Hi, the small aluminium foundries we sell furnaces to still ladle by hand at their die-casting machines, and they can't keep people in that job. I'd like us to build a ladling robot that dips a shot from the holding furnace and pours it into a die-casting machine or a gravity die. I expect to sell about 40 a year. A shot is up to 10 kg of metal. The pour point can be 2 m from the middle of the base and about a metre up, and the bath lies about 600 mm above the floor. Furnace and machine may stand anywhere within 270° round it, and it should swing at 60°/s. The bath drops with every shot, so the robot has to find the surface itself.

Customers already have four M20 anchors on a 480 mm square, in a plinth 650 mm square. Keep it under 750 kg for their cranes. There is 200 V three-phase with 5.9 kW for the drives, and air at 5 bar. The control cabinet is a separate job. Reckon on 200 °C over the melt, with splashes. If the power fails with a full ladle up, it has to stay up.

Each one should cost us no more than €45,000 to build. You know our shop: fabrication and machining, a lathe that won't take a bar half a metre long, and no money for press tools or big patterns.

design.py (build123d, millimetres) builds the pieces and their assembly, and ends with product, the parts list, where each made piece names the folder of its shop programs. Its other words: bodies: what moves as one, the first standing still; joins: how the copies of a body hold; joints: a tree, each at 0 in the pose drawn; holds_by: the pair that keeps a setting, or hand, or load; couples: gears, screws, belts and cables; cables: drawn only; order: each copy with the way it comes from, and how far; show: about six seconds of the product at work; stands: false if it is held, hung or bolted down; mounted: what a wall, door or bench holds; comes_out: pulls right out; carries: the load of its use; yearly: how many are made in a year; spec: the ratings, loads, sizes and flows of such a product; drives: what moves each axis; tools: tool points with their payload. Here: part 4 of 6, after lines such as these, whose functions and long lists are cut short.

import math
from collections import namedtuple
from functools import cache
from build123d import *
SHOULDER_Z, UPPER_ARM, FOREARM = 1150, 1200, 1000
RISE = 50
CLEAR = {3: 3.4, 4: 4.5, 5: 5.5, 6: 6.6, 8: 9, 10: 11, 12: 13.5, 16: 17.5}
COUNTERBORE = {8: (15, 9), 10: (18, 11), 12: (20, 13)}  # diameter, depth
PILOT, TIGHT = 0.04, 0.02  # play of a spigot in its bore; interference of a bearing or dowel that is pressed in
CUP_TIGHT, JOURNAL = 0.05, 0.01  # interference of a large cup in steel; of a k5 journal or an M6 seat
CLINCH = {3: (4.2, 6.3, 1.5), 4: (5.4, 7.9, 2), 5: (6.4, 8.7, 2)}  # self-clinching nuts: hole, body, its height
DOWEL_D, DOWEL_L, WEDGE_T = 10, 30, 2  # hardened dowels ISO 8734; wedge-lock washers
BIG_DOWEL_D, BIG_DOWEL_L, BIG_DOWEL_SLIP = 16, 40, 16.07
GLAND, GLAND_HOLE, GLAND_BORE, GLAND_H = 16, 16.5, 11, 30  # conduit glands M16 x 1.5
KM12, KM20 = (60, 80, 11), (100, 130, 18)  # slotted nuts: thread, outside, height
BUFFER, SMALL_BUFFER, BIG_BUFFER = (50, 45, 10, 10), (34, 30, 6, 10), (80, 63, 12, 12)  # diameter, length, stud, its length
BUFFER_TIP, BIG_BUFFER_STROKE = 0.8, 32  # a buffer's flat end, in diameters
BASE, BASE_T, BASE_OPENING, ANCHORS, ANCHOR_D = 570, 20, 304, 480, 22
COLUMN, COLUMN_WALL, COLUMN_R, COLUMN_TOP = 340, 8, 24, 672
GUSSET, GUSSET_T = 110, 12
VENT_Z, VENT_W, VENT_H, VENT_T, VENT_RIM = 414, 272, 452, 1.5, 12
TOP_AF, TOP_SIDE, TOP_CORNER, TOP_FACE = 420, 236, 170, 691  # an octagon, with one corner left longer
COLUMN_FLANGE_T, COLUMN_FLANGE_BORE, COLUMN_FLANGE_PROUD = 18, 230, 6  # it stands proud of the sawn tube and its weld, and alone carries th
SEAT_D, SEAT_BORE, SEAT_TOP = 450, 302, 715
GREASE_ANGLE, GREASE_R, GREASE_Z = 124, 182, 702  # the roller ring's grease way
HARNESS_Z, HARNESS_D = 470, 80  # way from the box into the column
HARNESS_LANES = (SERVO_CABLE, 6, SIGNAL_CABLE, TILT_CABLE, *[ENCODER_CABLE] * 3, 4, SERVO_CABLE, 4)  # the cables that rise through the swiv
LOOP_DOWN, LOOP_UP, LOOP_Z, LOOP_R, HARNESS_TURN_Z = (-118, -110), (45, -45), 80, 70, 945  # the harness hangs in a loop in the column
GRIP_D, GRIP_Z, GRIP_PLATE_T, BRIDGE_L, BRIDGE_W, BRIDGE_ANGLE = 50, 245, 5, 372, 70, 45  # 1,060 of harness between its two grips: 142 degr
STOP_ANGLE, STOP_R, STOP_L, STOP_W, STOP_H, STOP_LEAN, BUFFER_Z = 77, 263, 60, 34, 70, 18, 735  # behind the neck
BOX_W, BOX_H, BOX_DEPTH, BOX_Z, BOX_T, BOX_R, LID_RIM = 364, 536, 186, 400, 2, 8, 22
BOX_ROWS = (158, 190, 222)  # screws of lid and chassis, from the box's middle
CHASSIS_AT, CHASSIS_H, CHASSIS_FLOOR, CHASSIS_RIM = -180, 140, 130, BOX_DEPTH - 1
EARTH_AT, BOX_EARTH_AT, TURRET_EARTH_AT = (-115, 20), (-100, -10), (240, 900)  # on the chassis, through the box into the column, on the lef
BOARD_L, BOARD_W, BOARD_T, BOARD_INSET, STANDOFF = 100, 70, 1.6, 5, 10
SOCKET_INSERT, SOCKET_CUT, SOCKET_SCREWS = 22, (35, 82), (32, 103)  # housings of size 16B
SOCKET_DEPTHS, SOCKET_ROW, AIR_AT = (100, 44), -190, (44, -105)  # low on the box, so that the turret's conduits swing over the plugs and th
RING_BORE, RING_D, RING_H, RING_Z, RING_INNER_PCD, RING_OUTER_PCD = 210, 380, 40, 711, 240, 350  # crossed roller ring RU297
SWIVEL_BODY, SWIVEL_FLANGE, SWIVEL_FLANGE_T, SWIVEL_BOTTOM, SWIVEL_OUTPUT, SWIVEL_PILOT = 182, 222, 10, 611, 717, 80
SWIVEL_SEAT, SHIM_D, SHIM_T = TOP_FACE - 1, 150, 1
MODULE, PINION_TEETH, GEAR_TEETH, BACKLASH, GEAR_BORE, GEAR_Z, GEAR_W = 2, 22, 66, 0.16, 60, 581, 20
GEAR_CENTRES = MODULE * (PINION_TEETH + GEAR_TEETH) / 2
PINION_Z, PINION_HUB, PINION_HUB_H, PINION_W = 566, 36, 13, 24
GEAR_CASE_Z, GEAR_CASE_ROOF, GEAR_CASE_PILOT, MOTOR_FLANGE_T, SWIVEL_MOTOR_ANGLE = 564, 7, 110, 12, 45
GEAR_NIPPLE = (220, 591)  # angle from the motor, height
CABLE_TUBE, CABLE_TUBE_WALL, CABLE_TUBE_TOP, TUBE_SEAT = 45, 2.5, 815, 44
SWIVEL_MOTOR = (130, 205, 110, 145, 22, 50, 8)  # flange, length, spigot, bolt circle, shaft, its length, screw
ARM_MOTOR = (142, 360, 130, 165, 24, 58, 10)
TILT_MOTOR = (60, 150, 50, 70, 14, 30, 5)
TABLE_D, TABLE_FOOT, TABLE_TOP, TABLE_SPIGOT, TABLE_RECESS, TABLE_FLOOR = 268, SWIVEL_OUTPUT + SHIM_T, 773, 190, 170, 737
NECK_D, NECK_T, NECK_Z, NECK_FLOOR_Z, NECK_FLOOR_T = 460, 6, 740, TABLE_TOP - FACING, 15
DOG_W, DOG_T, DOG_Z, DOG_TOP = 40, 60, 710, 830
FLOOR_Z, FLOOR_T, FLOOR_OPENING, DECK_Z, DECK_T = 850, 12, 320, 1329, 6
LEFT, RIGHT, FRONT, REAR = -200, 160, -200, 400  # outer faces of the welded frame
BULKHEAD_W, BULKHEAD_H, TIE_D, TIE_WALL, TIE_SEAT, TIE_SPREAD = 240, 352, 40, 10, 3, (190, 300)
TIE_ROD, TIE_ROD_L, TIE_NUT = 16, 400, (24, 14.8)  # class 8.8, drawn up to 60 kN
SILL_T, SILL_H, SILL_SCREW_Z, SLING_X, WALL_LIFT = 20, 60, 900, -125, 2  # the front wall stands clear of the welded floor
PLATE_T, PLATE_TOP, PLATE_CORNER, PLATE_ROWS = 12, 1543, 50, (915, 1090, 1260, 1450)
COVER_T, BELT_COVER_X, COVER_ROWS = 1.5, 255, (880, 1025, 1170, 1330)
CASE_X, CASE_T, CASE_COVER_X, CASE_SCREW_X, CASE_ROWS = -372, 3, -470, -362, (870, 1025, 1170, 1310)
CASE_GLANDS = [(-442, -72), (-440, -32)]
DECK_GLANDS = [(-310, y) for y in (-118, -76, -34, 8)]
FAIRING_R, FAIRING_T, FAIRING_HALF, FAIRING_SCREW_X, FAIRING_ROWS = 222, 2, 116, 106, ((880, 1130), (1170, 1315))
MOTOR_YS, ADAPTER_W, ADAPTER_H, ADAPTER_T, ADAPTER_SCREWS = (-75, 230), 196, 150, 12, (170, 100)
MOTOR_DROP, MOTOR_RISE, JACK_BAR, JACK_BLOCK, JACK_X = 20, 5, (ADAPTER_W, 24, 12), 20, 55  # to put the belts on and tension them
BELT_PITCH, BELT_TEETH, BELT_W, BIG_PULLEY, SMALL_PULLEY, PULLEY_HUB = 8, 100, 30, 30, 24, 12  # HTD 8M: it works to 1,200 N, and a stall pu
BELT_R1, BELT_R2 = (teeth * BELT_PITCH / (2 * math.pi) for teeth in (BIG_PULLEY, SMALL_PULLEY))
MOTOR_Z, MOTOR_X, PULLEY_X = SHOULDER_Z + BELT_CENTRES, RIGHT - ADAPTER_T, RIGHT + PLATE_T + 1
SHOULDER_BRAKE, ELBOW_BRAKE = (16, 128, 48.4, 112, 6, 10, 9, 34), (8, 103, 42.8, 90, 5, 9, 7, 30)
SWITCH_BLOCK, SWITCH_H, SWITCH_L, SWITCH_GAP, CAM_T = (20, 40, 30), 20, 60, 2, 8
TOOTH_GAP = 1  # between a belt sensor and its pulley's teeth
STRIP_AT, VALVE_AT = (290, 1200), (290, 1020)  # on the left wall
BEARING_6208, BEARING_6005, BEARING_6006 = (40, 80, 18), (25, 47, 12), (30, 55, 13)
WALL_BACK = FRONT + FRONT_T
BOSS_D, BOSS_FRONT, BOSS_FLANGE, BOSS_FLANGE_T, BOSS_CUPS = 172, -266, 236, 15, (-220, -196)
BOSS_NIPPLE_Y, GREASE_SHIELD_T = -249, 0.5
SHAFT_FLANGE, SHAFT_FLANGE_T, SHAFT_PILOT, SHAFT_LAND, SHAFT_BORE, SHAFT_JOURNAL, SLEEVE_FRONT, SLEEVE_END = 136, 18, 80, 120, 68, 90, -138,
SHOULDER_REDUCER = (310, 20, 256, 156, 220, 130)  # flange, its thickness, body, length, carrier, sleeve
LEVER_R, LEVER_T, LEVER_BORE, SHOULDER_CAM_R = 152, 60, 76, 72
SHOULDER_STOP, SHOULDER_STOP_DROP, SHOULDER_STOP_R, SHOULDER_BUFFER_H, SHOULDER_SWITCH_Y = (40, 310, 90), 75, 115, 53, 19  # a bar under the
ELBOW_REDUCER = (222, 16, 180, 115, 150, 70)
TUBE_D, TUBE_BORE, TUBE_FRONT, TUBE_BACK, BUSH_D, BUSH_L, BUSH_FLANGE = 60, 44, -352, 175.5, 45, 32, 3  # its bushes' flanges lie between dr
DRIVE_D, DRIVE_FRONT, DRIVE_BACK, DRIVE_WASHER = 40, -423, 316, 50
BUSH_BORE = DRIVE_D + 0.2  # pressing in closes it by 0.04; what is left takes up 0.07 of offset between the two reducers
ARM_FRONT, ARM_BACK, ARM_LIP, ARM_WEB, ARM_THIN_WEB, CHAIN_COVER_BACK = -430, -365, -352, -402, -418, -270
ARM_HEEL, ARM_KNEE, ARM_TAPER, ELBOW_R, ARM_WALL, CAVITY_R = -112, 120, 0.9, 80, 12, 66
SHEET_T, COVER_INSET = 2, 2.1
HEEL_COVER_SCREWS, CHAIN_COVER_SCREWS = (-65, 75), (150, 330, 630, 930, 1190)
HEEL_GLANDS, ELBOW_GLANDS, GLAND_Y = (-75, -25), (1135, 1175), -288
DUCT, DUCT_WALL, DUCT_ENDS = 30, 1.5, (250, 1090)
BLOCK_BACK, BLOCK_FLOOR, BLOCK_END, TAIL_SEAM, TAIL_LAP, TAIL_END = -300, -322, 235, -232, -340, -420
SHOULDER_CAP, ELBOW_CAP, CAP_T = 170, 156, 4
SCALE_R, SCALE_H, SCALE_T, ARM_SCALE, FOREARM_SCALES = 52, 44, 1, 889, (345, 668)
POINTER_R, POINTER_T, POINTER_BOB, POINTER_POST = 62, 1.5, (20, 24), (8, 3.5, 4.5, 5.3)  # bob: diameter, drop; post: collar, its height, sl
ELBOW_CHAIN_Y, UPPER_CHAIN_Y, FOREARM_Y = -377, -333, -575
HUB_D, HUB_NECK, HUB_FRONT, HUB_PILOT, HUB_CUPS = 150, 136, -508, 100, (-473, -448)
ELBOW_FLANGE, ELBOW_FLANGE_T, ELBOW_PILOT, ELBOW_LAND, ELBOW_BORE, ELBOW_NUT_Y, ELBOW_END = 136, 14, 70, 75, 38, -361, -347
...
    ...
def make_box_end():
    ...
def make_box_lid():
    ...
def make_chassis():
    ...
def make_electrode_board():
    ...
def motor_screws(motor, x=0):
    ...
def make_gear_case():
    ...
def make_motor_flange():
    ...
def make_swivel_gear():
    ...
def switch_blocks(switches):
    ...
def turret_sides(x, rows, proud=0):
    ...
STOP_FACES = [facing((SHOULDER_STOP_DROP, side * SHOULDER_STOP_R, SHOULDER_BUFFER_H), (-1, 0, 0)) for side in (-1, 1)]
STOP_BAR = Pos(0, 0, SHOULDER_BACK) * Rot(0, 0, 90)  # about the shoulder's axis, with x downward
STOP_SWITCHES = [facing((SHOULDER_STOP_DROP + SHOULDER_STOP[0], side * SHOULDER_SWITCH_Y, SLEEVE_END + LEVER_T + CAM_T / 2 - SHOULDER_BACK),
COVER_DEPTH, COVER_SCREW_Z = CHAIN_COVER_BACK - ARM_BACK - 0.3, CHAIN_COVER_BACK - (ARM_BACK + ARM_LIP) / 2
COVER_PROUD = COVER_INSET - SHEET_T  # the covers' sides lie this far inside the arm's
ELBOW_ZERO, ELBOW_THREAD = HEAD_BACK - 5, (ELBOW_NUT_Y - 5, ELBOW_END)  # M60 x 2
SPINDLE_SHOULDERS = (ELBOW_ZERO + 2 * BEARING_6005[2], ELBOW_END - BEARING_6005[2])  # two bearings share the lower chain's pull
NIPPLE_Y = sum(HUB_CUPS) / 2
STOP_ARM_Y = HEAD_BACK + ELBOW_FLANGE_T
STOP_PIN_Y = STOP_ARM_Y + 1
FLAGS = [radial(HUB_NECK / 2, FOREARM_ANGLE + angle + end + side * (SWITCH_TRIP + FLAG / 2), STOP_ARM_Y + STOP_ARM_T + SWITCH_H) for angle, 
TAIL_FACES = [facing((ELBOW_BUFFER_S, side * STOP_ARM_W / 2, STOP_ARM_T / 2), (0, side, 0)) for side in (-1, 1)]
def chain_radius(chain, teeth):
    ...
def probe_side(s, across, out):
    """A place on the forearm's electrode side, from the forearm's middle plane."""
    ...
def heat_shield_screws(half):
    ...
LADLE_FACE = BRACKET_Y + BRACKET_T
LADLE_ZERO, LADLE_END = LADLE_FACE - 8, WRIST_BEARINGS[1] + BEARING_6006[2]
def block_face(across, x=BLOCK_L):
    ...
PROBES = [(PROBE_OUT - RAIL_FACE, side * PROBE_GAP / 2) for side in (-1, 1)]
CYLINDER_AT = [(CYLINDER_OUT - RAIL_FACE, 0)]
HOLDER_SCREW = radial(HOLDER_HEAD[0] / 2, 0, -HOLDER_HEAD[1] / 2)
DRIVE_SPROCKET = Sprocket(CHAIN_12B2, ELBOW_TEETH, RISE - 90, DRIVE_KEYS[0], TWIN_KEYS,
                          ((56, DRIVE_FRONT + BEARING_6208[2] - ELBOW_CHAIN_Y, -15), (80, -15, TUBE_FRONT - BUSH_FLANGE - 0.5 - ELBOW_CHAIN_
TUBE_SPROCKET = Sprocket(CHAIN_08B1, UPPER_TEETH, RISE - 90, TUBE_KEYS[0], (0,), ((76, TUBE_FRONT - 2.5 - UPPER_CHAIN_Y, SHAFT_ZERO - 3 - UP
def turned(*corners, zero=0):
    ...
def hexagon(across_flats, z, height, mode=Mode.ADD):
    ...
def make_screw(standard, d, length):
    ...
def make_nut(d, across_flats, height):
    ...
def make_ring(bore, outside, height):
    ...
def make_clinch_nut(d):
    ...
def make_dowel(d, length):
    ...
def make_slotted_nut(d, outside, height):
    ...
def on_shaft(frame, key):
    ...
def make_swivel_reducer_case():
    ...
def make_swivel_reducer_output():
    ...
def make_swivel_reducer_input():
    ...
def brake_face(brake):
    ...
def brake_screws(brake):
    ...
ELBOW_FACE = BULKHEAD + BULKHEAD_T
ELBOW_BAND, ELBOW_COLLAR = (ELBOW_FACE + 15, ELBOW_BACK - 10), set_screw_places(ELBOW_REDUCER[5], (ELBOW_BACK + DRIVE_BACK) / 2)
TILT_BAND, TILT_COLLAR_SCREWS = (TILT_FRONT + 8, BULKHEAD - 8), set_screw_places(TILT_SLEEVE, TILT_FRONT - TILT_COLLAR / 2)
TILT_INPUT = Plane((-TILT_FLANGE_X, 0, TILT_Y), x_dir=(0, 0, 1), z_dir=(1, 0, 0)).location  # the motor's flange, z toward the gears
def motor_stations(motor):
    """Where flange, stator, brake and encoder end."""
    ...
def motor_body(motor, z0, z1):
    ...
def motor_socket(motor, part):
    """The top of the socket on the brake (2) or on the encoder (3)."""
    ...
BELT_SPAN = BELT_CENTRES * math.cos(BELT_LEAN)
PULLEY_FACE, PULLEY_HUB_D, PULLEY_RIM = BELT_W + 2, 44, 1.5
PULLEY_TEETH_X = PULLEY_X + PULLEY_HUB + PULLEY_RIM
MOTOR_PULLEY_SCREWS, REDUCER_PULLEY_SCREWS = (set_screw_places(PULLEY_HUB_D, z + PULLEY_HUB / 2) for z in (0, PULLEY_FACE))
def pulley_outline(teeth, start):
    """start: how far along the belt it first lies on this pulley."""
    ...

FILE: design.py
@cache
def make_motor_pulley():
    with BuildPart() as pulley:
        Cylinder(PULLEY_HUB_D / 2, PULLEY_HUB, align=UPRIGHT)
        extrude(Pos(0, 0, PULLEY_HUB + PULLEY_RIM) * pulley_outline(SMALL_PULLEY, BELT_SPAN), PULLEY_FACE)
        with Locations((0, 0, PULLEY_HUB), (0, 0, PULLEY_HUB + PULLEY_RIM + PULLEY_FACE)):
            Cylinder(BELT_R2 + 3, PULLEY_RIM, align=UPRIGHT)
        seat(FLIP, PULLEY_KEY[0], 50)
        keyway(PULLEY_KEY, 0, 50)
        drilled(MOTOR_PULLEY_SCREWS, 6, PULLEY_HUB_D / 2 - 5)
    return pulley.part


@cache
def make_reducer_pulley():
    """Without flanges, and with its hub away from the brake."""
    with BuildPart() as pulley:
        extrude(pulley_outline(BIG_PULLEY, 0), PULLEY_FACE)
        Cylinder(PULLEY_HUB_D / 2, PULLEY_FACE + PULLEY_HUB, align=UPRIGHT)
        seat(FLIP, INPUT_KEY[0], 50)
        keyway(INPUT_KEY, 0, 50)
        drilled(REDUCER_PULLEY_SCREWS, 6, PULLEY_HUB_D / 2 - 5)
    return pulley.part


def chain_link(chain, outer):
    pitch, roller, inside, height, t, rows = chain
    with BuildPart() as link:
        for z in [row + side * (inside + t) / 2 for row in rows for side in (-1, 1)] if not outer else [side * (chain_width(chain) - t) / 2 for side in (-1, 1)]:
            extrude(Pos(0, 0, z - t / 2) * slot(pitch + height - 2 * outer, height - 2 * outer), t)
        if not outer:
            with Locations(*[(side * pitch / 2, 0, row) for side in (-1, 1) for row in rows]):
                Cylinder(roller / 2, inside)
        elif len(rows) > 1:
            extrude(slot(pitch + height - 2, height - 2), rows[1] - inside / 2 - t + 0.1, both=True)
    return link.part.solids()


def chain_width(chain):
    return chain[2] + 4 * chain[4] + chain[5][-1] - chain[5][0] - 0.2


def turnbuckle(chain, length):
    height, end = chain[3], length / 2 - chain[3] / 4
    with BuildPart() as buckle:
        with Locations((end - 6, 0), (6 - end, 0)):
            Box(12, height - 2, chain_width(chain))
        Cylinder(0.3 * height, 2 * end - 12, rotation=(0, 90, 0))
        extrude(Plane.YZ * outline(*bolt_circle(6, height)), end / 2, both=True)
    return buckle.part.solids()


def make_chain(chain, teeth, centres):
    """Two lengths of roller chain, joined by a turnbuckle in each run."""
    pitch, r, step = chain[0], chain_radius(chain, teeth), 360 / teeth
    seats = [k * step for k in range(teeth)]
    wraps = [[Vector(*polar(r, a)) for a in seats if abs(a - 180) <= 90 + step / 2],
             [Vector(centres, 0) + Vector(*polar(r, a)) for a in sorted((a + 180) % 360 - 180 for a in seats) if abs(a) <= 90 + step / 2]]
    links, solids, ends = [chain_link(chain, False), chain_link(chain, True)], [], []
    between = lambda a, b: Location((a + b) / 2, (0, 0, math.degrees(math.atan2(b.Y - a.Y, b.X - a.X))))
    for wrap, other in (wraps, wraps[::-1]):
        count = int((centres / 2 - 3 * pitch) / pitch)
        arriving, leaving = (other[-1] - wrap[0]).normalized() * pitch, (other[0] - wrap[-1]).normalized() * pitch
        pins = [wrap[0] + arriving * k for k in range(count, 0, -1)] + wrap + [wrap[-1] + leaving * (k + 1) for k in range(count - len(wrap) % 2)]
        solids += [solid.moved(between(a, b)) for k, (a, b) in enumerate(zip(pins, pins[1:])) for solid in links[k % 2]]
        ends += [pins[0], pins[-1]]
    for a, b in ((ends[1], ends[2]), (ends[3], ends[0])):
        solids += [solid.moved(between(a, b)) for solid in turnbuckle(chain, (b - a).length)]
    with BuildPart() as loop:
        add(solids)
    return loop.part


# Fittings

@cache
def make_gland(d, bore):
    with BuildPart() as gland:
        revolve(profile((bore, -8), (d, -8, 0.8), (d, 0), (d + 4, 0), (d + 4, 8), (d + 8, 8), (d + 8, GLAND_H, 1.5), (bore, GLAND_H)), Axis.Z)
        hexagon(d + 6, 0, 6)
        drilled([Pos(0, 0, 6)], bore, 6)
    return gland.part


def make_air_union():
    with BuildPart() as union:
        revolve(profile((4, -18), (12, -18, 0.5), (12, -12), (GLAND, -12, 0.8), (GLAND, 0), (12, 0), (12, 14, 0.5), (6, 14), (6, 8), (4, 8)), Axis.Z)
        hexagon(19, 0, 6)
        drilled([Pos(0, 0, 6)], 4, 6)
    return union.part


@cache
def make_socket():
    with BuildPart() as socket:
        with BuildSketch():
            RectangleRounded(SOCKET_SCREWS[0] + 13, SOCKET_SCREWS[1] + 12, 5)
            holes(corners_of(*SOCKET_SCREWS), CLEAR[4])
        extrude(amount=4)
        Box(SOCKET_CUT[0] + 8, SOCKET_CUT[1] + 11, 29, align=UPRIGHT)
        Box(SOCKET_CUT[0] - 1, SOCKET_CUT[1] - 1, SOCKET_INSERT, align=HANGING)
        with Locations((0, 0, 14)):
            Box(*SOCKET_CUT, 15, align=UPRIGHT, mode=Mode.SUBTRACT)
        with Locations((SOCKET_CUT[0] / 2 + 6, 0, 22)):  # locking lever
            Box(4, 70, 12)
    return socket.part


@cache
def make_limit_switch():
    return turned((0, 0), (12, 0, 0.5), (12, SWITCH_L, 0.5), (0, SWITCH_L))


@cache
def make_buffer(size):
    d, length, stud, reach = size
    return turned((0, -reach), (stud, -reach, 0.6), (stud, 0), (BUFFER_TIP * d, 0), (d, 0.35 * length), (d, 0.65 * length), (BUFFER_TIP * d, length), (0, length))


@cache
def make_tie_rod():
    return turned((0, -TIE_ROD_L), (TIE_ROD, -TIE_ROD_L, 0.6), (TIE_ROD, 0), (0, 0))


@cache
def make_knob():
    under = KNOB_H - KNOB_T
    with BuildPart() as knob:
        revolve(profile((0, -KNOB_L), (6, -KNOB_L, 0.6), (6, 0), (KNOB_COLLAR, 0), (KNOB_COLLAR, under), (KNOB_D, under, 0.6), (KNOB_D, KNOB_H, 0.6), (0, KNOB_H)), Axis.Z)
        with Locations((0, 0, under)), PolarLocations(KNOB_D / 2, 36, 5):  # straight knurl
            Box(0.6, 0.6, KNOB_T, rotation=(0, 0, 45), align=UPRIGHT, mode=Mode.SUBTRACT)
    return knob.part


@cache
def make_grip_ring():
    outside, t = GRIP_RING
    with BuildPart() as ring:
        with BuildSketch():
            Circle(outside / 2)
            Circle(PROBE_D / 2, mode=Mode.SUBTRACT)
            Rectangle(outside, 2, align=(Align.MIN, Align.CENTER), mode=Mode.SUBTRACT)
        extrude(amount=t)
    return ring.part


def make_eye_bolt():
    with BuildPart() as eye:
        revolve(profile((0, -30), (20, -30, 1.2), (20, 0), (40, 0), (40, 8), (24, 16), (0, 16)), Axis.Z)
        with Locations((0, 0, 35)):
            Torus(28, 8, rotation=(90, 0, 0))
    return eye.part


@cache
def make_sling_eye():
    with BuildPart() as eye:
        revolve(profile((0, -24), (10, -24, 0.8), (10, 0), (25, 0), (25, 8), (16, 13), (0, 13)), Axis.Z)
        with Locations((0, 0, 27)):
            Torus(17, 4.5, rotation=(90, 0, 0))
    return eye.part


@cache
def make_grease_nipple():
    with BuildPart() as nipple:
        revolve(profile((0, -5.5), (6, -5.5, 0.6), (6, 0), (4.5, 0), (4.5, 6), (6.5, 7.5), (4, 10), (0, 10)), Axis.Z)
        hexagon(7, 0, 3)
    return nipple.part


@cache
def make_pointer_post():
    collar, step, sleeve, height = POINTER_POST
    return turned((3.2, 0), (collar, 0), (collar, step), (sleeve, step), (sleeve, height), (3.2, height))


def make_terminal_strip():
    with BuildPart() as strip:
        Box(STRIP_L, 26, 6, align=UPRIGHT)
        with GridLocations(STRIP_PITCH, 1, STRIP_POLES, 1):
            Box(STRIP_PITCH - 1, 26, 20, align=UPRIGHT)
        drilled(above(STRIP_SCREWS, 6), CLEAR[4], 6)
    return strip.part


VALVE_PORTS = [(-12, -1), (2, -1), (-5, 1)]  # both outlets and the inlet: x, side


def make_valve():
    with BuildPart() as valve:
        with Locations((-5, 0)):
            Box(56, 27, 18, align=UPRIGHT)
        with Locations(*[facing((x, side * 13.5, 9), (0, side, 0)) for x, side in VALVE_PORTS]):
            Cylinder(6, 14, align=UPRIGHT)
        drilled(above(VALVE_SCREWS, 18), CLEAR[4], 18)
    return valve.part


def make_valve_coil():
    with BuildPart() as coil:
        with Locations((43, 6)):
            Box(40, 44, 22, align=UPRIGHT)
    return coil.part


def make_grommet():
    bore, lip = HARNESS_D - 12, HARNESS_D + 14
    return turned((bore, -COLUMN_WALL - 3, 1), (lip, -COLUMN_WALL - 3, 1.5), (lip, -COLUMN_WALL), (HARNESS_D, -COLUMN_WALL), (HARNESS_D, BOX_T), (lip, BOX_T), (lip, BOX_T + 3, 1.5), (bore, BOX_T + 3, 1))


@cache
def make_cable_grip():
    d = GRIP_D + 1.2
    with BuildPart() as grip:
        revolve(profile((0, -15), (d, -15, 1), (d, 0), (GRIP_D + 8, 0), (GRIP_D + 8, 3, 1), (0, 3)), Axis.Z)
        for (x, y), size in zip(LANES, HARNESS_LANES):
            drilled([Pos(x, y, 3)], size, 18)
    return grip.part


def make_tube_liner():
    """It covers both of the cable tube's rims; slit all along, it closes to go in, and its bead snaps out under the lower rim; z = 0 is the upper."""
    d, foot = CABLE_TUBE - 2 * CABLE_TUBE_WALL - 0.06, GEAR_CASE_Z - MOTOR_FLANGE_T - CABLE_TUBE_TOP
    with BuildPart() as liner:
        revolve(profile((d - 1, foot - 6), (d - 0.4, foot - 6), (d + 1.4, foot - 1), (d + 1.4, foot - 0.1), (d, foot - 0.1), (d, 0), (CABLE_TUBE, 0), (CABLE_TUBE, 1.5), (d - 1, 1.5, 1)), Axis.Z)
        with Locations((d / 2, 0, foot - 6)):
            Box(10, 5, 8 - foot, align=UPRIGHT, mode=Mode.SUBTRACT)
    return liner.part


CYLINDER_BORE, CYLINDER_CAP, PISTON_L, ROD_D, G18 = 32, 22, 20, 12, (9.73, 0.907)
CYLINDER_PORTS = [Plane((CYLINDER_AF / 2, 0, z), x_dir=(0, 0, way), z_dir=(1, 0, 0)).location for z, way in ((11, 1), (CYLINDER_L - 11, -1))]
ROD_END, ROD_THREAD = CYLINDER_S - CARRIAGE_S - BLOCK_T + 2, 26


def make_cylinder_barrel():
    top, (nose, _, length) = CYLINDER_CAP + STROKE + PISTON_L, CYLINDER_NOSE
    with BuildPart() as barrel:
        revolve(profile((0, -length), (nose, -length, 1), (nose, 0), (CYLINDER_BORE + 2, 0), (CYLINDER_BORE + 2, CYLINDER_L), (0, CYLINDER_L)), Axis.Z)
        for z in (0, CYLINDER_L - CYLINDER_CAP):
            motor_body([CYLINDER_AF], z, z + CYLINDER_CAP)
        drilled([Pos(0, 0, top)], CYLINDER_BORE, STROKE + PISTON_L)
        drilled([Pos(0, 0, top)], ROD_D + 0.1, top + BLOCK_T)
        drilled(CYLINDER_PORTS, G18[0], 8)
        drilled([Pos(13, 0, CYLINDER_L - 11), Pos(13, 0, 11) * FLIP], 3, 13)
    return barrel.part


def make_piston_rod():
    shoulder, piston = ROD_END + ROD_THREAD, CYLINDER_BORE - 0.06
    return turned((0, ROD_END), (10, ROD_END, 0.8), (10, shoulder), (ROD_D, shoulder), (ROD_D, CYLINDER_CAP), (piston, CYLINDER_CAP), (piston, CYLINDER_CAP + PISTON_L), (0, CYLINDER_CAP + PISTON_L))


SWITCH_SIZE = (6.4, 7, 28)
SWITCH_LEAD = Pos(CYLINDER_BORE / 2 + 1 + SWITCH_SIZE[0] / 2, 0, SWITCH_SIZE[2] / 2)


@cache
def make_cylinder_switch():
    with BuildPart() as switch:
        with Locations(SWITCH_LEAD):
            Box(*SWITCH_SIZE, align=HANGING)
    return switch.part


@cache
def make_switch_band():
    r, tip, half = CYLINDER_BORE / 2 + 1, SWITCH_LEAD.position.X + SWITCH_SIZE[0] / 2, SWITCH_SIZE[1] / 2
    x, y = polar(r, math.degrees(math.atan2(half, tip) + math.acos(r / math.hypot(tip, half))))
    with BuildSketch() as inside:
        Circle(r)
        add(outline((x, -y), (tip, -half), (tip, half), (x, y)))
    with BuildPart() as band:
        extrude(offset(inside.sketch, 0.5, mode=Mode.PRIVATE) - inside.sketch, 4, both=True)
    return band.part


ELBOW_OUTLET = Plane((18.5, 0, 13), z_dir=(1, 0, 0)).location


@cache
def make_air_elbow():
    with BuildPart() as elbow:
        revolve(profile((0, -6), (G18[0], -6, 0.5), (G18[0], 0), (10.5, 0), (10.5, 18.5, 1), (0, 18.5)), Axis.Z)
        hexagon(13, 0, 5)
        with Locations(ELBOW_OUTLET):
            Cylinder(5, 18.5, align=HANGING)
        drilled([ELBOW_OUTLET], 2.8, 19)
        drilled([Pos(0, 0, 13)], 2.8, 19)
    return elbow.part


@cache
def make_insulator(rod, hole, length):
    d, bore = hole - 0.1, rod + 0.3
    return turned((bore, -length), (d, -length, 0.5), (d, 0), (hole + 6, 0), (hole + 6, 3), (bore, 3))


def terminal_end(d):
    return facing((0.8 * d + 18, 0, 2.6), (1, 0, 0))


@cache
def make_ring_terminal(d):
    r = 0.8 * d + 1
    with BuildPart() as terminal:
        with BuildSketch():
            Circle(r)
            Rectangle(r + 7, 5, align=(Align.MIN, Align.CENTER))
            Circle(0.53 * d, mode=Mode.SUBTRACT)
        extrude(amount=1)
        with Locations(terminal_end(d)):
            Cylinder(2.4, 12, align=HANGING)
    return terminal.part


def make_line_resistor():
    """With a ring terminal crimped to each lead."""
    with BuildPart() as resistor:
        add([Pos(0, side * PROBE_GAP / 2) * Rot(0, 0, -90 * side) * make_ring_terminal(HOLDER_D) for side in (-1, 1)])
        with Locations((0, 0, 2.6)):
            Cylinder(3.5, 20, rotation=(90, 0, 0))
    return resistor.part


CLIP_D, CLIP_W, CLIP_T, CLIP_R = 8, 12, 1.6, 6.3  # bore, band's width, both legs together, outside of the loop
CLIP_EYE = facing((0, -12.5, CLIP_R), (1, 0, 0))


def make_lead_clip():
    """Band and lining are drawn as one."""
    with BuildPart() as clip:
        with BuildSketch():
            with Locations((0, -3)):
                RectangleRounded(CLIP_W, 18, 2)
            Circle(2.65, mode=Mode.SUBTRACT)
        extrude(amount=CLIP_T)
        with Locations(CLIP_EYE):
            Cylinder(CLIP_R, CLIP_W)
            Cylinder(CLIP_D / 2, CLIP_W, mode=Mode.SUBTRACT)
    return clip.part


def make_bush():
    return turned((BUSH_BORE, -BUSH_L + 2, 1), (BUSH_D + CUP_TIGHT, -BUSH_L + 2, 0.5), (BUSH_D + CUP_TIGHT, 0), (54, 0), (54, BUSH_FLANGE), (BUSH_BORE, BUSH_FLANGE, 0.5))


# ---- Where the pieces stand

def across(point, x_dir):
    """A frame on one of the level axes: z runs from the arm into the turret."""
    return Plane(point, x_dir=x_dir, z_dir=(0, 1, 0)).location


def sideways(x, y, z):
    """A frame that faces +x, with y up."""
    return Plane((x, y, z), x_dir=(0, 1, 0), z_dir=(1, 0, 0)).location


def frontal(x, y, z):
    return Plane((x, y, z), x_dir=(1, 0, 0), z_dir=(0, -1, 0)).location


def at(frame, z):
    return frame * Pos(0, 0, z)


def within(frame, places):
    return [frame * place for place in places]


def offset_way(points, a, b):
    """The corners of a line that runs beside a way, at (a, b) from its first, plumb leg."""
    shift, corners = Vector(a, b), [points[0] + Vector(a, b)]
    for before, point, after in zip(points, points[1:], points[2:]):
        arriving, leaving = (point - before).normalized(), (after - point).normalized()
        shift -= arriving * (shift.dot(leaving) / (1 + arriving.dot(leaving)))
        corners.append(point + shift)
        shift -= leaving * shift.dot(leaving)
    return corners


def twin_keys(frame, key):
    return [on_shaft(frame * Rot(0, 0, turn), key) for turn in TWIN_KEYS]


SHOULDER = Vector(0, 0, SHOULDER_Z)
ALONG = Vector(polar(1, 180 - RISE)[0], 0, polar(1, RISE)[1])
ELBOW = SHOULDER + ALONG * UPPER_ARM
WRIST = ELBOW - Vector(0, 0, FOREARM)
AXIS, ARM, FORE = across(SHOULDER, (1, 0, 0)), across(SHOULDER, ALONG), across(ELBOW, (0, 0, -1))
ARM_END, FORE_END = ARM * Pos(UPPER_ARM, 0), FORE * Pos(FOREARM, 0)
SHOULDER_SHAFTS, ELBOW_SHAFTS, WRIST_SHAFT = (across(point, (0, 0, 1)) for point in (SHOULDER, ELBOW, WRIST))  # keys point up
ON_BACK = at(ARM, CHAIN_COVER_BACK) * FLIP
GEARS = Rot(0, 0, SWIVEL_MOTOR_ANGLE)
SWIVEL_MOTOR_AT = GEARS * Pos(GEAR_CENTRES, 0, GEAR_CASE_Z - MOTOR_FLANGE_T) * Rot(0, 0, 90)
PINION = GEARS * Pos(GEAR_CENTRES, 0) * Rot(0, 0, 180 / PINION_TEETH)
MOTORS, TILT_MOTOR_AT = [sideways(MOTOR_X, y, MOTOR_Z) for y in MOTOR_YS], AXIS * TILT_INPUT
INPUTS, ROTORS = ([sideways(0, y, z) * Rot(0, 0, 90) for y in MOTOR_YS] for z in (SHOULDER_Z, MOTOR_Z))
STOP, DOG = Rot(0, 0, STOP_ANGLE) * frontal(STOP_R, 0, TOP_FACE + STOP_H / 2), Rot(0, 0, STOP_ANGLE + 180) * Pos(NECK_D / 2, 0, DOG_Z)
SHOULDER_BAR, STOP_ARM, BRIDGE = AXIS * STOP_BAR, at(FORE, STOP_ARM_Y), Pos(0, 0, FLOOR_Z + FLOOR_T) * Rot(0, 0, BRIDGE_ANGLE)
# The harness, from the turret down the swivel's tube, past the motor, round its loop and up to the side box
HARNESS_WAY = [Vector(point) for point in ((0, 0, HARNESS_TURN_Z), (0, 0, FLOOR_Z), (0, 0, 525), (*LOOP_UP, 430), (*LOOP_UP, LOOP_Z), (*LOOP_DOWN, LOOP_Z),
                                           (*LOOP_DOWN, 390), (LOOP_DOWN[0], 0, HARNESS_Z), (-COLUMN / 2, 0, HARNESS_Z))]
LOWER_GRIP_X = offset_way(HARNESS_WAY, 1, 0)[5] - HARNESS_WAY[5]
JACKS = [motor * facing((side * JACK_X, -(ADAPTER_SCREWS[1] + JACK_BAR[1]) / 2, ADAPTER_T + PLATE_T + JACK_BLOCK / 2), (0, -1, 0)) for motor in MOTORS for side in (-1, 1)]  # the screws' tips
CHASSIS = BOX * Pos(0, CHASSIS_AT, CHASSIS_FLOOR)
EARTHS = [CHASSIS * Pos(*EARTH_AT, BOX_T) * Rot(0, 0, 90), BOX * Pos(*BOX_EARTH_AT, BOX_T) * Rot(0, 0, 90), sideways(LEFT, *TURRET_EARTH_AT) * Rot(0, 180, 0)]
SOCKETS, AIR_INLET = within(BOX, SOCKET_PLACES), BOX * BOX_FAR_SIDE * Pos(*AIR_AT)
STRIP, VALVE = (sideways(LEFT, *point) * FLIP for point in (STRIP_AT, VALVE_AT))
BRAKE_SIZES = (SHOULDER_BRAKE, ELBOW_BRAKE)
BRAKES = [sideways(brake_face(brake), y, SHOULDER_Z) for y, brake in zip(MOTOR_YS, BRAKE_SIZES)]
# Switch blocks: two for the swivel, two for the elbow, and one at each belt
SWITCH_SEATS = [(Pos(0, 0, NECK_FLOOR_Z + NECK_FLOOR_T), SWIVEL_SWITCHES, SWITCH_GAP), (at(STOP_ARM, STOP_ARM_T), ELBOW_SWITCHES, SWITCH_GAP),
                *[(sideways(RIGHT + PLATE_T, y, SHOULDER_Z), BELT_SENSOR, TOOTH_GAP) for y in MOTOR_YS]]
BLOCKS = [frame * block for frame, switches, _ in SWITCH_SEATS for block in switch_blocks(switches)]
IN_BLOCKS = [frame * radial(switches[0] + gap, angle, SWITCH_H) for frame, switches, gap in SWITCH_SEATS for angle in switches[3]]
SWITCHES = IN_BLOCKS[:4] + [at(SHOULDER_BAR * place, SHOULDER_CAM_R - SHOULDER_STOP_DROP - SHOULDER_STOP[0]) for place in STOP_SWITCHES]
PLUG_TURNS = (205, 180, 230, 237)  # from +x: shoulder power and encoder, elbow power and encoder
PLUGS = [Pos((motor * motor_socket(ARM_MOTOR, part)).position) * Rot(0, 0, turn) for (motor, part), turn in zip([(m, p) for m in MOTORS for p in (2, 3)], PLUG_TURNS)]
PLUGS += [SWIVEL_MOTOR_AT * motor_socket(SWIVEL_MOTOR, part) * Rot(0, 0, -90) for part in (2, 3)]
SCALES = [ARM * Pos(ARM_SCALE, 0, ARM_FRONT - SHEET_T) * FLIP] + [FORE * Pos(s, 0, FOREARM_Y - TUBE_H / 2) * Rot(0, 180, 0) for s in FOREARM_SCALES]
PIVOTS = [frontal(*(dial * Pos(*SCALE_HOLES[2])).position) for dial in SCALES]
DUCT_AT = ON_BACK * Pos(DUCT_ENDS[0], half_width(DUCT_ENDS[0])) * Rot(0, 0, -ARM_TAPER) * Pos(0, -COVER_INSET - DUCT / 2, SHEET_T + DUCT / 2)
PORT = FORE * Pos(PORT_S, 0, FOREARM_Y + TUBE_H / 2)
BRACKET = frontal(WRIST.X, LADLE_FACE, WRIST.Z)
RAIL = at(FORE, FOREARM_Y) * probe_side(0, 0, TUBE_W / 2)
CYLINDER_BLOCK, CARRIAGE, GUIDE = (Pos(ELBOW.X + RAIL_FACE, FOREARM_Y, ELBOW.Z - s - BLOCK_T) for s in (CYLINDER_S, CARRIAGE_S, GUIDE_S))
CYLINDER, SHELF = above(CYLINDER_AT, BLOCK_T, CYLINDER_BLOCK)[0], Pos(ELBOW.X + ELBOW_R, FOREARM_Y, ELBOW.Z - SHELF_S)
TERMINALS = [place * Rot(0, 0, turn) for place, turn in zip(above(PROBES, BLOCK_T + 3, CARRIAGE), (-90, 0))]
HOLDERS, REED_SWITCHES = above(PROBES, -HOLDER_DROP, CARRIAGE), [at(CYLINDER, z) * Rot(0, 0, angle) for angle, z in CYLINDER_SWITCHES]
CLIP = RAIL * Pos(*CLIP_AT, RAIL_T)
END_WASHERS, SHAFT_WASHER = [at(ELBOW_SHAFTS, SPINDLE_FRONT) * FLIP, at(ELBOW_SHAFTS, SPINDLE_BACK), at(WRIST_SHAFT, LADLE_END)], at(SHOULDER_SHAFTS, DRIVE_BACK)
SPINDLE_BEARINGS = [at(ELBOW_SHAFTS, y) for y in (ELBOW_ZERO, SPINDLE_SHOULDERS[1], ELBOW_ZERO + BEARING_6005[2])]
# Glands: under the terminal case, on the heel cover, on the chain cover, on the shelf; each with its wall
WALL_GLANDS = [(place, CASE_T) for place in below(CASE_GLANDS, FLOOR_Z)]
WALL_GLANDS += [(ARM * arm_side(s, GLAND_Y, -1, COVER_PROUD), SHEET_T) for s in HEEL_GLANDS + ELBOW_GLANDS]
WALL_GLANDS += [(place, SHELF_T) for place in above([(SHELF_OUT, side * SHELF_GLANDS / 2) for side in (-1, 1)], SHELF_T, SHELF)]
GLANDS = [place for place, _ in WALL_GLANDS]

PLACES = {
    "Gusset": [Rot(0, 0, 90 * k) * frontal(COLUMN / 2, GUSSET_T / 2, BASE_T) for k in range(4)],
    "Box end": [BOX * Plane((0, y, BOX_T), x_dir=(1, 0, 0), z_dir=(0, -1, 0)).location for y in (BOX_T - BOX_H / 2, BOX_H / 2)],
    "Buffer": within(STOP, buffer_seats()),
    "Cable grip": [Plane((*LOOP_DOWN, GRIP_Z), x_dir=(LOWER_GRIP_X.X, LOWER_GRIP_X.Y, 0), z_dir=(0, 0, -1)).location, Pos(0, 0, FLOOR_Z + FLOOR_T + GRIP_PLATE_T)],
    "Grease nipple": [ARM_END * radial(HUB_NECK / 2, 0, NIPPLE_Y), AXIS * radial((BOSS_D - PILOT) / 2, 90, BOSS_NIPPLE_Y), radial(SEAT_D / 2, GREASE_ANGLE, GREASE_Z),
                      GEARS * radial(SWIVEL_BODY / 2, *GEAR_NIPPLE)],
    "Socket": SOCKETS,
    "Standoff": above(BOARD_SCREWS, 0, CHASSIS),
    "Box nut": [place * FLIP for place in within(BOX, box_sides(BOX_W / 2 - BOX_T, BOX_ROWS, LID_SCREW_Z)) + [p for socket in SOCKETS for p in above(corners_of(*SOCKET_SCREWS), -BOX_T, socket)]
                + [p for z in (LID_SCREW_Z, CHASSIS_SCREW_Z) for p in within(BOX, box_sides(BOX_W / 2 - 2 * BOX_T, CHASSIS_ROWS, z))]],
    "Case nut": [place * FLIP for place in turret_sides(CASE_SCREW_X, CASE_ROWS, -CASE_T)],
    "Scale nut": below(SCALE_HOLES, -SHEET_T, SCALES[0]),
    "Earth terminal": EARTHS,
    "Gear case dowel": above(GEAR_CASE_DOWELS, GEAR_CASE_Z - 10, GEARS),
    "Switch block": BLOCKS,
    "Limit switch": SWITCHES,
    "Belt sensor": IN_BLOCKS[4:],
    "Switch nut": [block * facing((SWITCH_BLOCK[0] / 2, 0, SWITCH_H), (1, 0, 0)) for block in BLOCKS] + within(SHOULDER_BAR, STOP_SWITCHES),
    "Slotted nut": [at(GEARS, GEAR_Z) * FLIP, at(ELBOW_SHAFTS, ELBOW_NUT_Y)],
    "Motor adapter": MOTORS,
    "Arm motor stator": MOTORS,
    "Arm motor brake": MOTORS,
    "Arm motor encoder": MOTORS,
    "Arm motor rotor": [at(line, MOTOR_X) for line in ROTORS],
    "Motor plug": PLUGS,
    "Motor pulley": [at(line, PULLEY_X) for line in ROTORS],
    "Reducer pulley": [at(line, PULLEY_TEETH_X) for line in INPUTS],
    "Belt": [at(line, PULLEY_TEETH_X + 1) for line in INPUTS],
    "Adapter washer": [place for motor in MOTORS for place in above(ADAPTER_UPPER, ADAPTER_T + PLATE_T, motor)],
    "Jack bar": [motor * Pos(0, -ADAPTER_SCREWS[1] / 2, ADAPTER_T + PLATE_T) for motor in MOTORS],
    "Jack block": [Pos(at(tip, MOTOR_DROP + 5).position) for tip in JACKS],
    "Jack nut": [at(tip, MOTOR_DROP + 5 + JACK_BLOCK) for tip in JACKS],
    "Sling eye": above([(SLING_X, y) for y in WALL_YS], DECK_Z + DECK_T),
    "Tilt plug": [TILT_MOTOR_AT * motor_socket(TILT_MOTOR, part) for part in (2, 3)],
    "Tie bar": above(TIE_BARS, WALL_BACK - TIE_SEAT, AXIS),
    "Tie rod": above(TIE_BARS, FRONT + 1 + TIE_ROD_L, AXIS),
    "Tie nut": above(TIE_BARS, ELBOW_FACE, AXIS),
    "Frame dowel": [across((x, FRONT, SILL_SCREW_Z), (1, 0, 0)) for x in SILL_DOWEL_XS] + above(STOP_DOWELS, -BIG_DOWEL_L / 2, SHOULDER_BAR),
    "Shoulder buffer": within(SHOULDER_BAR, STOP_FACES),

    "Elbow buffer": [at(STOP_ARM * place, WASHER_T) for place in TAIL_FACES],
    "Shoulder key": twin_keys(ARM, SHOULDER_KEY),
    "Deck gland": above(DECK_GLANDS, DECK_Z + DECK_T),
    "Gland": GLANDS,
    "Gland nut": [at(place, -wall) * FLIP for place, wall in WALL_GLANDS + [(AIR_INLET, BOX_T)]],
    "Shoulder bearing cup": [at(AXIS, BOSS_CUPS[0]) * FLIP, at(AXIS, BOSS_CUPS[1])],
    "Shoulder bearing cone": [at(AXIS, BOSS_CUPS[0]) * FLIP, at(AXIS, BOSS_CUPS[1])],
    "Tube bush": [at(SHOULDER_SHAFTS, TUBE_FRONT) * FLIP, at(SHOULDER_SHAFTS, TUBE_BACK)],
    "Arm dowel": above(ARM_DOWELS, ARM_BACK - DOWEL_L / 2, ARM) + above(SHAFT_DOWELS, BLOCK_BACK - DOWEL_L / 2, ARM) + above(HEAD_DOWELS, HEAD_BACK + ELBOW_FLANGE_T - DOWEL_L, FORE)
    + above(HUB_DOWELS, ARM_FRONT - DOWEL_L / 2, ARM_END) + above(LEVER_DOWELS, SLEEVE_END - DOWEL_L / 2, ARM),
    "Drive sprocket key": twin_keys(SHOULDER_SHAFTS, DRIVE_KEYS[0]),
    "Tail washer": below(TAIL_BOLTS, ARM_BACK, ARM),
    "Stop pin": above(STOP_PINS, STOP_PIN_Y, ARM_END),
    "Wrist dowel": above(WRIST_DOWELS, WRIST_BACK - 14, FORE_END),
    "Heat shield spacer": within(at(FORE_END, HEAD_FRONT), heat_shield_screws(WRIST_R)),
    "Wrist washer": below(WRIST_BOLTS, HEAD_FRONT, FORE_END),
    "Ladle pin": above(LUG_PINS, 0, BRACKET),
    "Bracket washer": above(BRACKET_SCREWS, BRACKET_T, BRACKET),
    "Ladle washer": below(LUG_BOLTS, 0, BRACKET),
    "Elbow bearing cup": [at(ARM_END, HUB_CUPS[0]) * FLIP, at(ARM_END, HUB_CUPS[1])],
    "Elbow bearing cone": [at(ARM_END, HUB_CUPS[0]) * FLIP, at(ARM_END, HUB_CUPS[1])],
    "Spindle bearing outer ring": SPINDLE_BEARINGS,
    "Spindle bearing inner ring": SPINDLE_BEARINGS,
    "Wrist bearing outer ring": [at(WRIST_SHAFT, y) for y in WRIST_BEARINGS],
    "Wrist bearing inner ring": [at(WRIST_SHAFT, y) for y in WRIST_BEARINGS],
    "Small key": [place for key in SPINDLE_KEYS for place in twin_keys(ELBOW_SHAFTS, key)],
    "Ladle key": twin_keys(WRIST_SHAFT, LADLE_KEY),
    "End washer": END_WASHERS + within(STOP_ARM, TAIL_FACES),
    "Tongue": [FORE * Pos(TONGUE_TOP, side * TONGUE_AT, FOREARM_Y - TUBE_H / 2 + TUBE_WALL) for side in (-1, 1)],
    "Angle scale": SCALES,
    "Pointer post": PIVOTS,
    "Pointer": [at(pivot, POINTER_POST[1] + 0.1) * Rot(0, 0, 90) for pivot in PIVOTS],
    "Cylinder switch": REED_SWITCHES,
    "Switch band": REED_SWITCHES,
    "Air elbow": within(CYLINDER, CYLINDER_PORTS),
    "Electrode": above(PROBES, BLOCK_T + CARRIAGE_S - PROBE_TOP, CARRIAGE),
    "Insulator": above(PROBES, BLOCK_T, CARRIAGE) + below(PROBES, 0, CARRIAGE),
    "Guide bush": above(PROBES, BLOCK_T, GUIDE),
    "Ring terminal": TERMINALS,
    "Electrode holder": HOLDERS,
    "Holder knob": [at(holder * HOLDER_SCREW, KNOB_L - (HOLDER_HEAD[0] - PROBE_D) / 2) for holder in HOLDERS],
    "Grip ring": [at(holder, HOLDER_L) for holder in HOLDERS],
    "Electrode nut": [at(terminal, 1) for terminal in above(PROBES, BLOCK_T + 3, CARRIAGE)],
}

CAP, BUTTON, BOLT, GRUB = "ISO4762", "ISO7380", "ISO4017", "ISO4026"
# All screws are of class 10.9 and set with thread-locker, at the wrist with one for 230 C; save the earth and jack screws, and the stainless ones, which have wedge-lock washers
SCREWS = {  # standard, thread, length, places
    "Vent screw": (BUTTON, 6, 10, above(VENT_SCREWS, VENT_T, VENT)),
    "Box screw": (CAP, 8, 12, above(BOX_SCREWS, BOX_T, BOX)),
    "Lid screw": (BUTTON, 4, 10, within(BOX, box_sides(LID_W / 2, LID_ROWS, LID_SCREW_Z))),
    "Chassis screw": (BUTTON, 4, 8, within(BOX, box_sides(BOX_W / 2, CHASSIS_ROWS, CHASSIS_SCREW_Z))),
    "Socket screw": (CAP, 4, 8, [place for socket in SOCKETS for place in above(corners_of(*SOCKET_SCREWS), 4, socket)]),
    "Board screw": (BUTTON, 3, 6, above(BOARD_SCREWS, STANDOFF + BOARD_T, CHASSIS)),
    "Earth screw": (BUTTON, 5, 10, [at(place, 1) for place in EARTHS]),
    "Column bolt": (CAP, 12, 35, above(COLUMN_BOLTS, TOP_FACE)),
    "Swivel reducer screw": (CAP, 8, 25, above(SWIVEL_CASE_SCREWS, SWIVEL_SEAT + SWIVEL_FLANGE_T)),
    "Gear case screw": (CAP, 6, 70, below(GEAR_CASE_SCREWS, GEAR_CASE_Z - MOTOR_FLANGE_T, GEARS)),
    "Swivel motor screw": (CAP, 8, 25, below(motor_screws(SWIVEL_MOTOR), motor_stations(SWIVEL_MOTOR)[0], SWIVEL_MOTOR_AT)),
    "Pinion set screw": (GRUB, 6, 8, [PINION * radial(SWIVEL_MOTOR[4] / 2 + 8, 90, PINION_Z + PINION_HUB_H / 2)]),
    "Cam set screw": (GRUB, 5, 12, [radial(CABLE_TUBE / 2 + 12, 180, NECK_FLOOR_Z + NECK_FLOOR_T + SWITCH_H)]),
    "Ring screw": (CAP, 12, 45, above(RING_OUTER, RING_Z + RING_H - COUNTERBORE[12][1])),
    "Table screw": (CAP, 12, 35, above(RING_INNER, TABLE_TOP - COUNTERBORE[12][1])),
    "Output screw": (CAP, 10, 35, above(SWIVEL_OUTPUT_SCREWS, TABLE_FLOOR)),
    "Neck screw": (CAP, 12, 30, above(NECK_SCREWS, NECK_FLOOR_Z + NECK_FLOOR_T)),
    "Bridge screw": (CAP, 6, 16, above(BRIDGE_SCREWS, GRIP_PLATE_T, BRIDGE)),
    "Switch block screw": (CAP, 5, 40, [place for block in BLOCKS for place in above(SWITCH_SCREWS, SWITCH_BLOCK[2], block)]),
    "Sill screw": (CAP, 10, 25, [frontal(x, FRONT + COUNTERBORE[10][1], SILL_SCREW_Z) for x in SILL_XS]),
    "Housing screw": (CAP, 10, 30, above(BOSS_SCREWS, WALL_BACK + BOSS_FLANGE_T, AXIS)),
    "Shoulder reducer screw": (CAP, 10, 30, above(SHOULDER_REDUCER_SCREWS, WALL_BACK + SHOULDER_REDUCER[1], AXIS)),
    "Cam screw": (CAP, 10, 90, above(CAM_SCREWS, SLEEVE_END + LEVER_T + CAM_T, ARM)),
    "Stop screw": (CAP, 12, 110, above(STOP_SCREWS, SHOULDER_STOP[2], SHOULDER_BAR)),
    "Shoulder brake screw": (CAP, SHOULDER_BRAKE[4], 60, above(brake_screws(SHOULDER_BRAKE), SHOULDER_BRAKE[2], BRAKES[0])),
    "Elbow brake screw": (CAP, ELBOW_BRAKE[4], 50, above(brake_screws(ELBOW_BRAKE), ELBOW_BRAKE[2], BRAKES[1])),
    "Tilt reducer screw": (CAP, 8, 25, above(TILT_REDUCER_SCREWS, ELBOW_FACE - COUNTERBORE[8][1], AXIS)),
    "Tilt motor screw": (CAP, 5, 16, below(motor_screws(TILT_MOTOR), motor_stations(TILT_MOTOR)[0], TILT_MOTOR_AT)),
    "Tilt collar screw": (GRUB, 8, 12, within(SHOULDER_SHAFTS, TILT_COLLAR_SCREWS)),
    "Elbow reducer screw": (CAP, 8, 30, above(ELBOW_REDUCER_SCREWS, ELBOW_FACE + ELBOW_REDUCER[1], AXIS)),
    "Elbow collar screw": (GRUB, 8, 16, [at(SHOULDER_SHAFTS * place, 1) for place in ELBOW_COLLAR]),
    "Strip screw": (CAP, 4, 12, above(STRIP_SCREWS, 6, STRIP)),
    "Valve screw": (CAP, 4, 25, above(VALVE_SCREWS, 18, VALVE)),
    "Deck screw": (CAP, 8, 20, above([(x, y) for x in DECK_XS for y in WALL_YS], DECK_Z + DECK_T)),
    "Plate screw": (CAP, 8, 25, [sideways(RIGHT + PLATE_T, y, z) for y, z in PLATE_SCREWS]),
    "Arm motor screw": (CAP, 10, 25, [place for motor in MOTORS for place in below(motor_screws(ARM_MOTOR), motor_stations(ARM_MOTOR)[0], motor)]),
    "Adapter screw": (CAP, 10, 25, [at(place, 2) for place in PLACES["Adapter washer"]]),
    "Jack bar screw": (CAP, 10, 35, [place for motor in MOTORS for place in above(ADAPTER_LOWER, ADAPTER_T + PLATE_T + JACK_BAR[2], motor)]),
    "Jack screw": (BOLT, 8, 60, [at(tip, 60) for tip in JACKS]),
    "Pulley set screw": (GRUB, 6, 10, [pulley * place for pulley in PLACES["Motor pulley"] for place in MOTOR_PULLEY_SCREWS]
                         + [at(pulley * place, (INPUT_KEY[0] - PULLEY_KEY[0]) / 2) for pulley in PLACES["Reducer pulley"] for place in REDUCER_PULLEY_SCREWS]),
    "Belt cover screw": (BUTTON, 5, 10, turret_sides(RIGHT + PLATE_T / 2, COVER_ROWS, COVER_T)),
    "Terminal cover screw": (BUTTON, 5, 8, turret_sides(CASE_SCREW_X, CASE_ROWS, COVER_T)),
    "Fairing screw": (BUTTON, 5, 10, [frontal(side * FAIRING_SCREW_X, FRONT - FAIRING_T, z) for rows in FAIRING_ROWS for z in rows for side in (-1, 1)]),
    "Hatch screw": (BUTTON, 5, 10, above(HATCH_SCREWS, REAR + COVER_T, AXIS)),
    "Shaft screw": (CAP, 10, 30, below(SHAFT_SCREWS, BLOCK_FLOOR + COUNTERBORE[10][1], ARM)),
    "Drive sprocket screw": (GRUB, 6, 8, within(at(SHOULDER_SHAFTS, ELBOW_CHAIN_Y), DRIVE_SPROCKET.screws)),
    "Tube sprocket screw": (GRUB, 6, 8, within(at(SHOULDER_SHAFTS, UPPER_CHAIN_Y), TUBE_SPROCKET.screws)),
    "Arm bolt": (CAP, 10, 75, below(ARM_BOLTS, ARM_FRONT + COUNTERBORE[10][1], ARM)),
    "Tail bolt": (CAP, 12, 50, [at(place, 2.5) for place in PLACES["Tail washer"]]),
    "Shoulder cap screw": (BUTTON, 5, 12, below(SHOULDER_CAP_SCREWS, ARM_FRONT - CAP_T, ARM)),
    "Front cover screw": (BUTTON, 5, 12, below(FRONT_COVER_SCREWS, ARM_FRONT - SHEET_T, ARM)),
    "Heel cover screw": (BUTTON, 5, 10, [ON_BACK * arm_side(s, COVER_SCREW_Z, side, COVER_PROUD) for s in HEEL_COVER_SCREWS for side in (-1, 1)]),
    "Chain cover screw": (BUTTON, 5, 10, [ON_BACK * arm_side(s, COVER_SCREW_Z, side, COVER_PROUD) for s in CHAIN_COVER_SCREWS for side in (-1, 1)]),
    "Scale screw": (BUTTON, 3, 6, [place for dial in SCALES for place in above(SCALE_SCREWS, SCALE_T, dial)]),
    "Pointer screw": (BUTTON, 3, 10, [at(pivot, POINTER_POST[3]) for pivot in PIVOTS]),
    "Hub screw": (CAP, 8, 35, above(HUB_SCREWS, ARM_WEB - COUNTERBORE[8][1], ARM_END)),
    "Flag screw": (CAP, 8, 10, within(ARM_END, FLAGS)),
    "Head screw": (CAP, 8, 30, below(HEAD_SCREWS, HEAD_FLOOR, FORE)),
    "End screw": (CAP, 8, 20, [at(place, WASHER_T) for place in [*END_WASHERS, SHAFT_WASHER]]),
    "Elbow cap screw": (BUTTON, 5, 12, below(ELBOW_CAP_SCREWS, HEAD_FRONT - CAP_T, FORE)),
    "Forearm hatch screw": (BUTTON, 5, 8, above(PORT_SCREWS, SHEET_T, PORT)),
    "Wrist bolt": (CAP, 10, 35, [at(place, WEDGE_T) for place in PLACES["Wrist washer"]]),
    "Wrist cover screw": (CAP, 6, 16, above(WRIST_COVER_SCREWS, HEAD_BACK, FORE_END)),
    "Shield screw": (BUTTON, 5, 10, below(SHIELD_SCREWS, HEAD_FRONT - SHIELD_T, FORE_END)),
    "Heat shield screw": (BUTTON, 5, 12, [at(place, HEAT_SHIELD_GAP + HEAT_SHIELD_T) for place in PLACES["Heat shield spacer"]]),
    "Bracket screw": (CAP, 8, 25, [at(place, WEDGE_T) for place in PLACES["Bracket washer"]]),
    "Ladle bolt": (BOLT, 10, 30, [at(place, WEDGE_T) for place in PLACES["Ladle washer"]]),
    "Rail screw": (BUTTON, 5, 12, above(RAIL_SCREWS, RAIL_T, RAIL)),
    "Clip screw": (BUTTON, 5, 16, [at(CLIP, CLIP_T)]),
    "Foot screw": (BUTTON, 5, 10, within(CYLINDER_BLOCK, block_face(CYLINDER_SCREWS, FOOT_T))),
    "Block screw": (CAP, 5, 50, within(GUIDE, block_face(GUIDE_SCREWS))),
    "Guide set screw": (GRUB, 6, 20, within(GUIDE * Pos(-0.05, 0), block_face([y for _, y in PROBES]))),
    "Shelf screw": (BUTTON, 5, 12, [SHELF * sideways(SHELF_T, 0, SHELF_S - s) for s in SHELF_SCREWS]),
}


def screws(name):
    standard, d, length, places = SCREWS[name]
    return [place * make_screw(standard, d, length) for place in places]


def copies(name, piece):
    return [place * piece for place in PLACES[name]]


if __name__ == "__main__":
    assembly = Compound(children=[
        Location() * make_base_plate(),  # Base plate-1
        Pos(0, 0, BASE_T) * make_column(),  # Column-1
        *copies("Gusset", make_gusset()),  # Gusset
        Pos(0, 0, COLUMN_TOP - COLUMN_FLANGE_T) * make_column_flange(),  # Column flange-1
        Pos(0, 0, GRIP_Z) * make_grip_shelf(),  # Grip shelf-1
        Pos(0, 0, COLUMN_TOP) * make_top_plate(),  # Top plate-1
        Pos(0, 0, TOP_FACE) * make_bearing_seat(),  # Bearing seat-1
        STOP * make_stop_block(),  # Stop block-1
        *copies("Buffer", make_buffer(BUFFER)),  # Buffer
        VENT * make_vent_panel(),  # Vent panel-1
        BOX * make_side_box(),  # Side box-1
        *copies("Box end", make_box_end()),  # Box end
        at(BOX, BOX_DEPTH + 2 * BOX_T) * FLIP * make_box_lid(),  # Box lid-1
        CHASSIS * make_chassis(),  # Chassis-1
        *copies("Standoff", make_ring(3, CLINCH[3][0], STANDOFF)),  # Standoff
        at(CHASSIS, STANDOFF) * make_electrode_board(),  # Electrode board-1
        *copies("Socket", make_socket()),  # Socket
        AIR_INLET * make_air_union(),  # Air union-1
        *copies("Box nut", make_clinch_nut(4)),  # Box nut
        *copies("Earth terminal", make_ring_terminal(5)),  # Earth terminal
        at(EARTHS[0], -BOX_T) * FLIP * make_nut(5, 8, 4.7),  # Earth nut-1
        BOX * Pos(0, HARNESS_Z - BOX_Z) * make_grommet(),  # Grommet-1
        Pos(0, 0, SWIVEL_BOTTOM) * make_swivel_reducer_case(),  # Swivel reducer case-1
        Pos(0, 0, SWIVEL_OUTPUT) * make_swivel_reducer_output(),  # Swivel reducer output-1
        at(GEARS, GEAR_Z) * make_swivel_reducer_input(),  # Swivel reducer input-1
        at(GEARS, GEAR_Z) * make_swivel_gear(),  # Swivel gear-1
        *copies("Slotted nut", make_slotted_nut(*KM12)),  # Slotted nut
        at(GEARS, GEAR_CASE_Z) * make_gear_case(),  # Gear case-1
        *copies("Gear case dowel", make_dowel(6, 20)),  # Gear case dowel
        at(GEARS, GEAR_CASE_Z - MOTOR_FLANGE_T) * make_motor_flange(),  # Motor flange-1
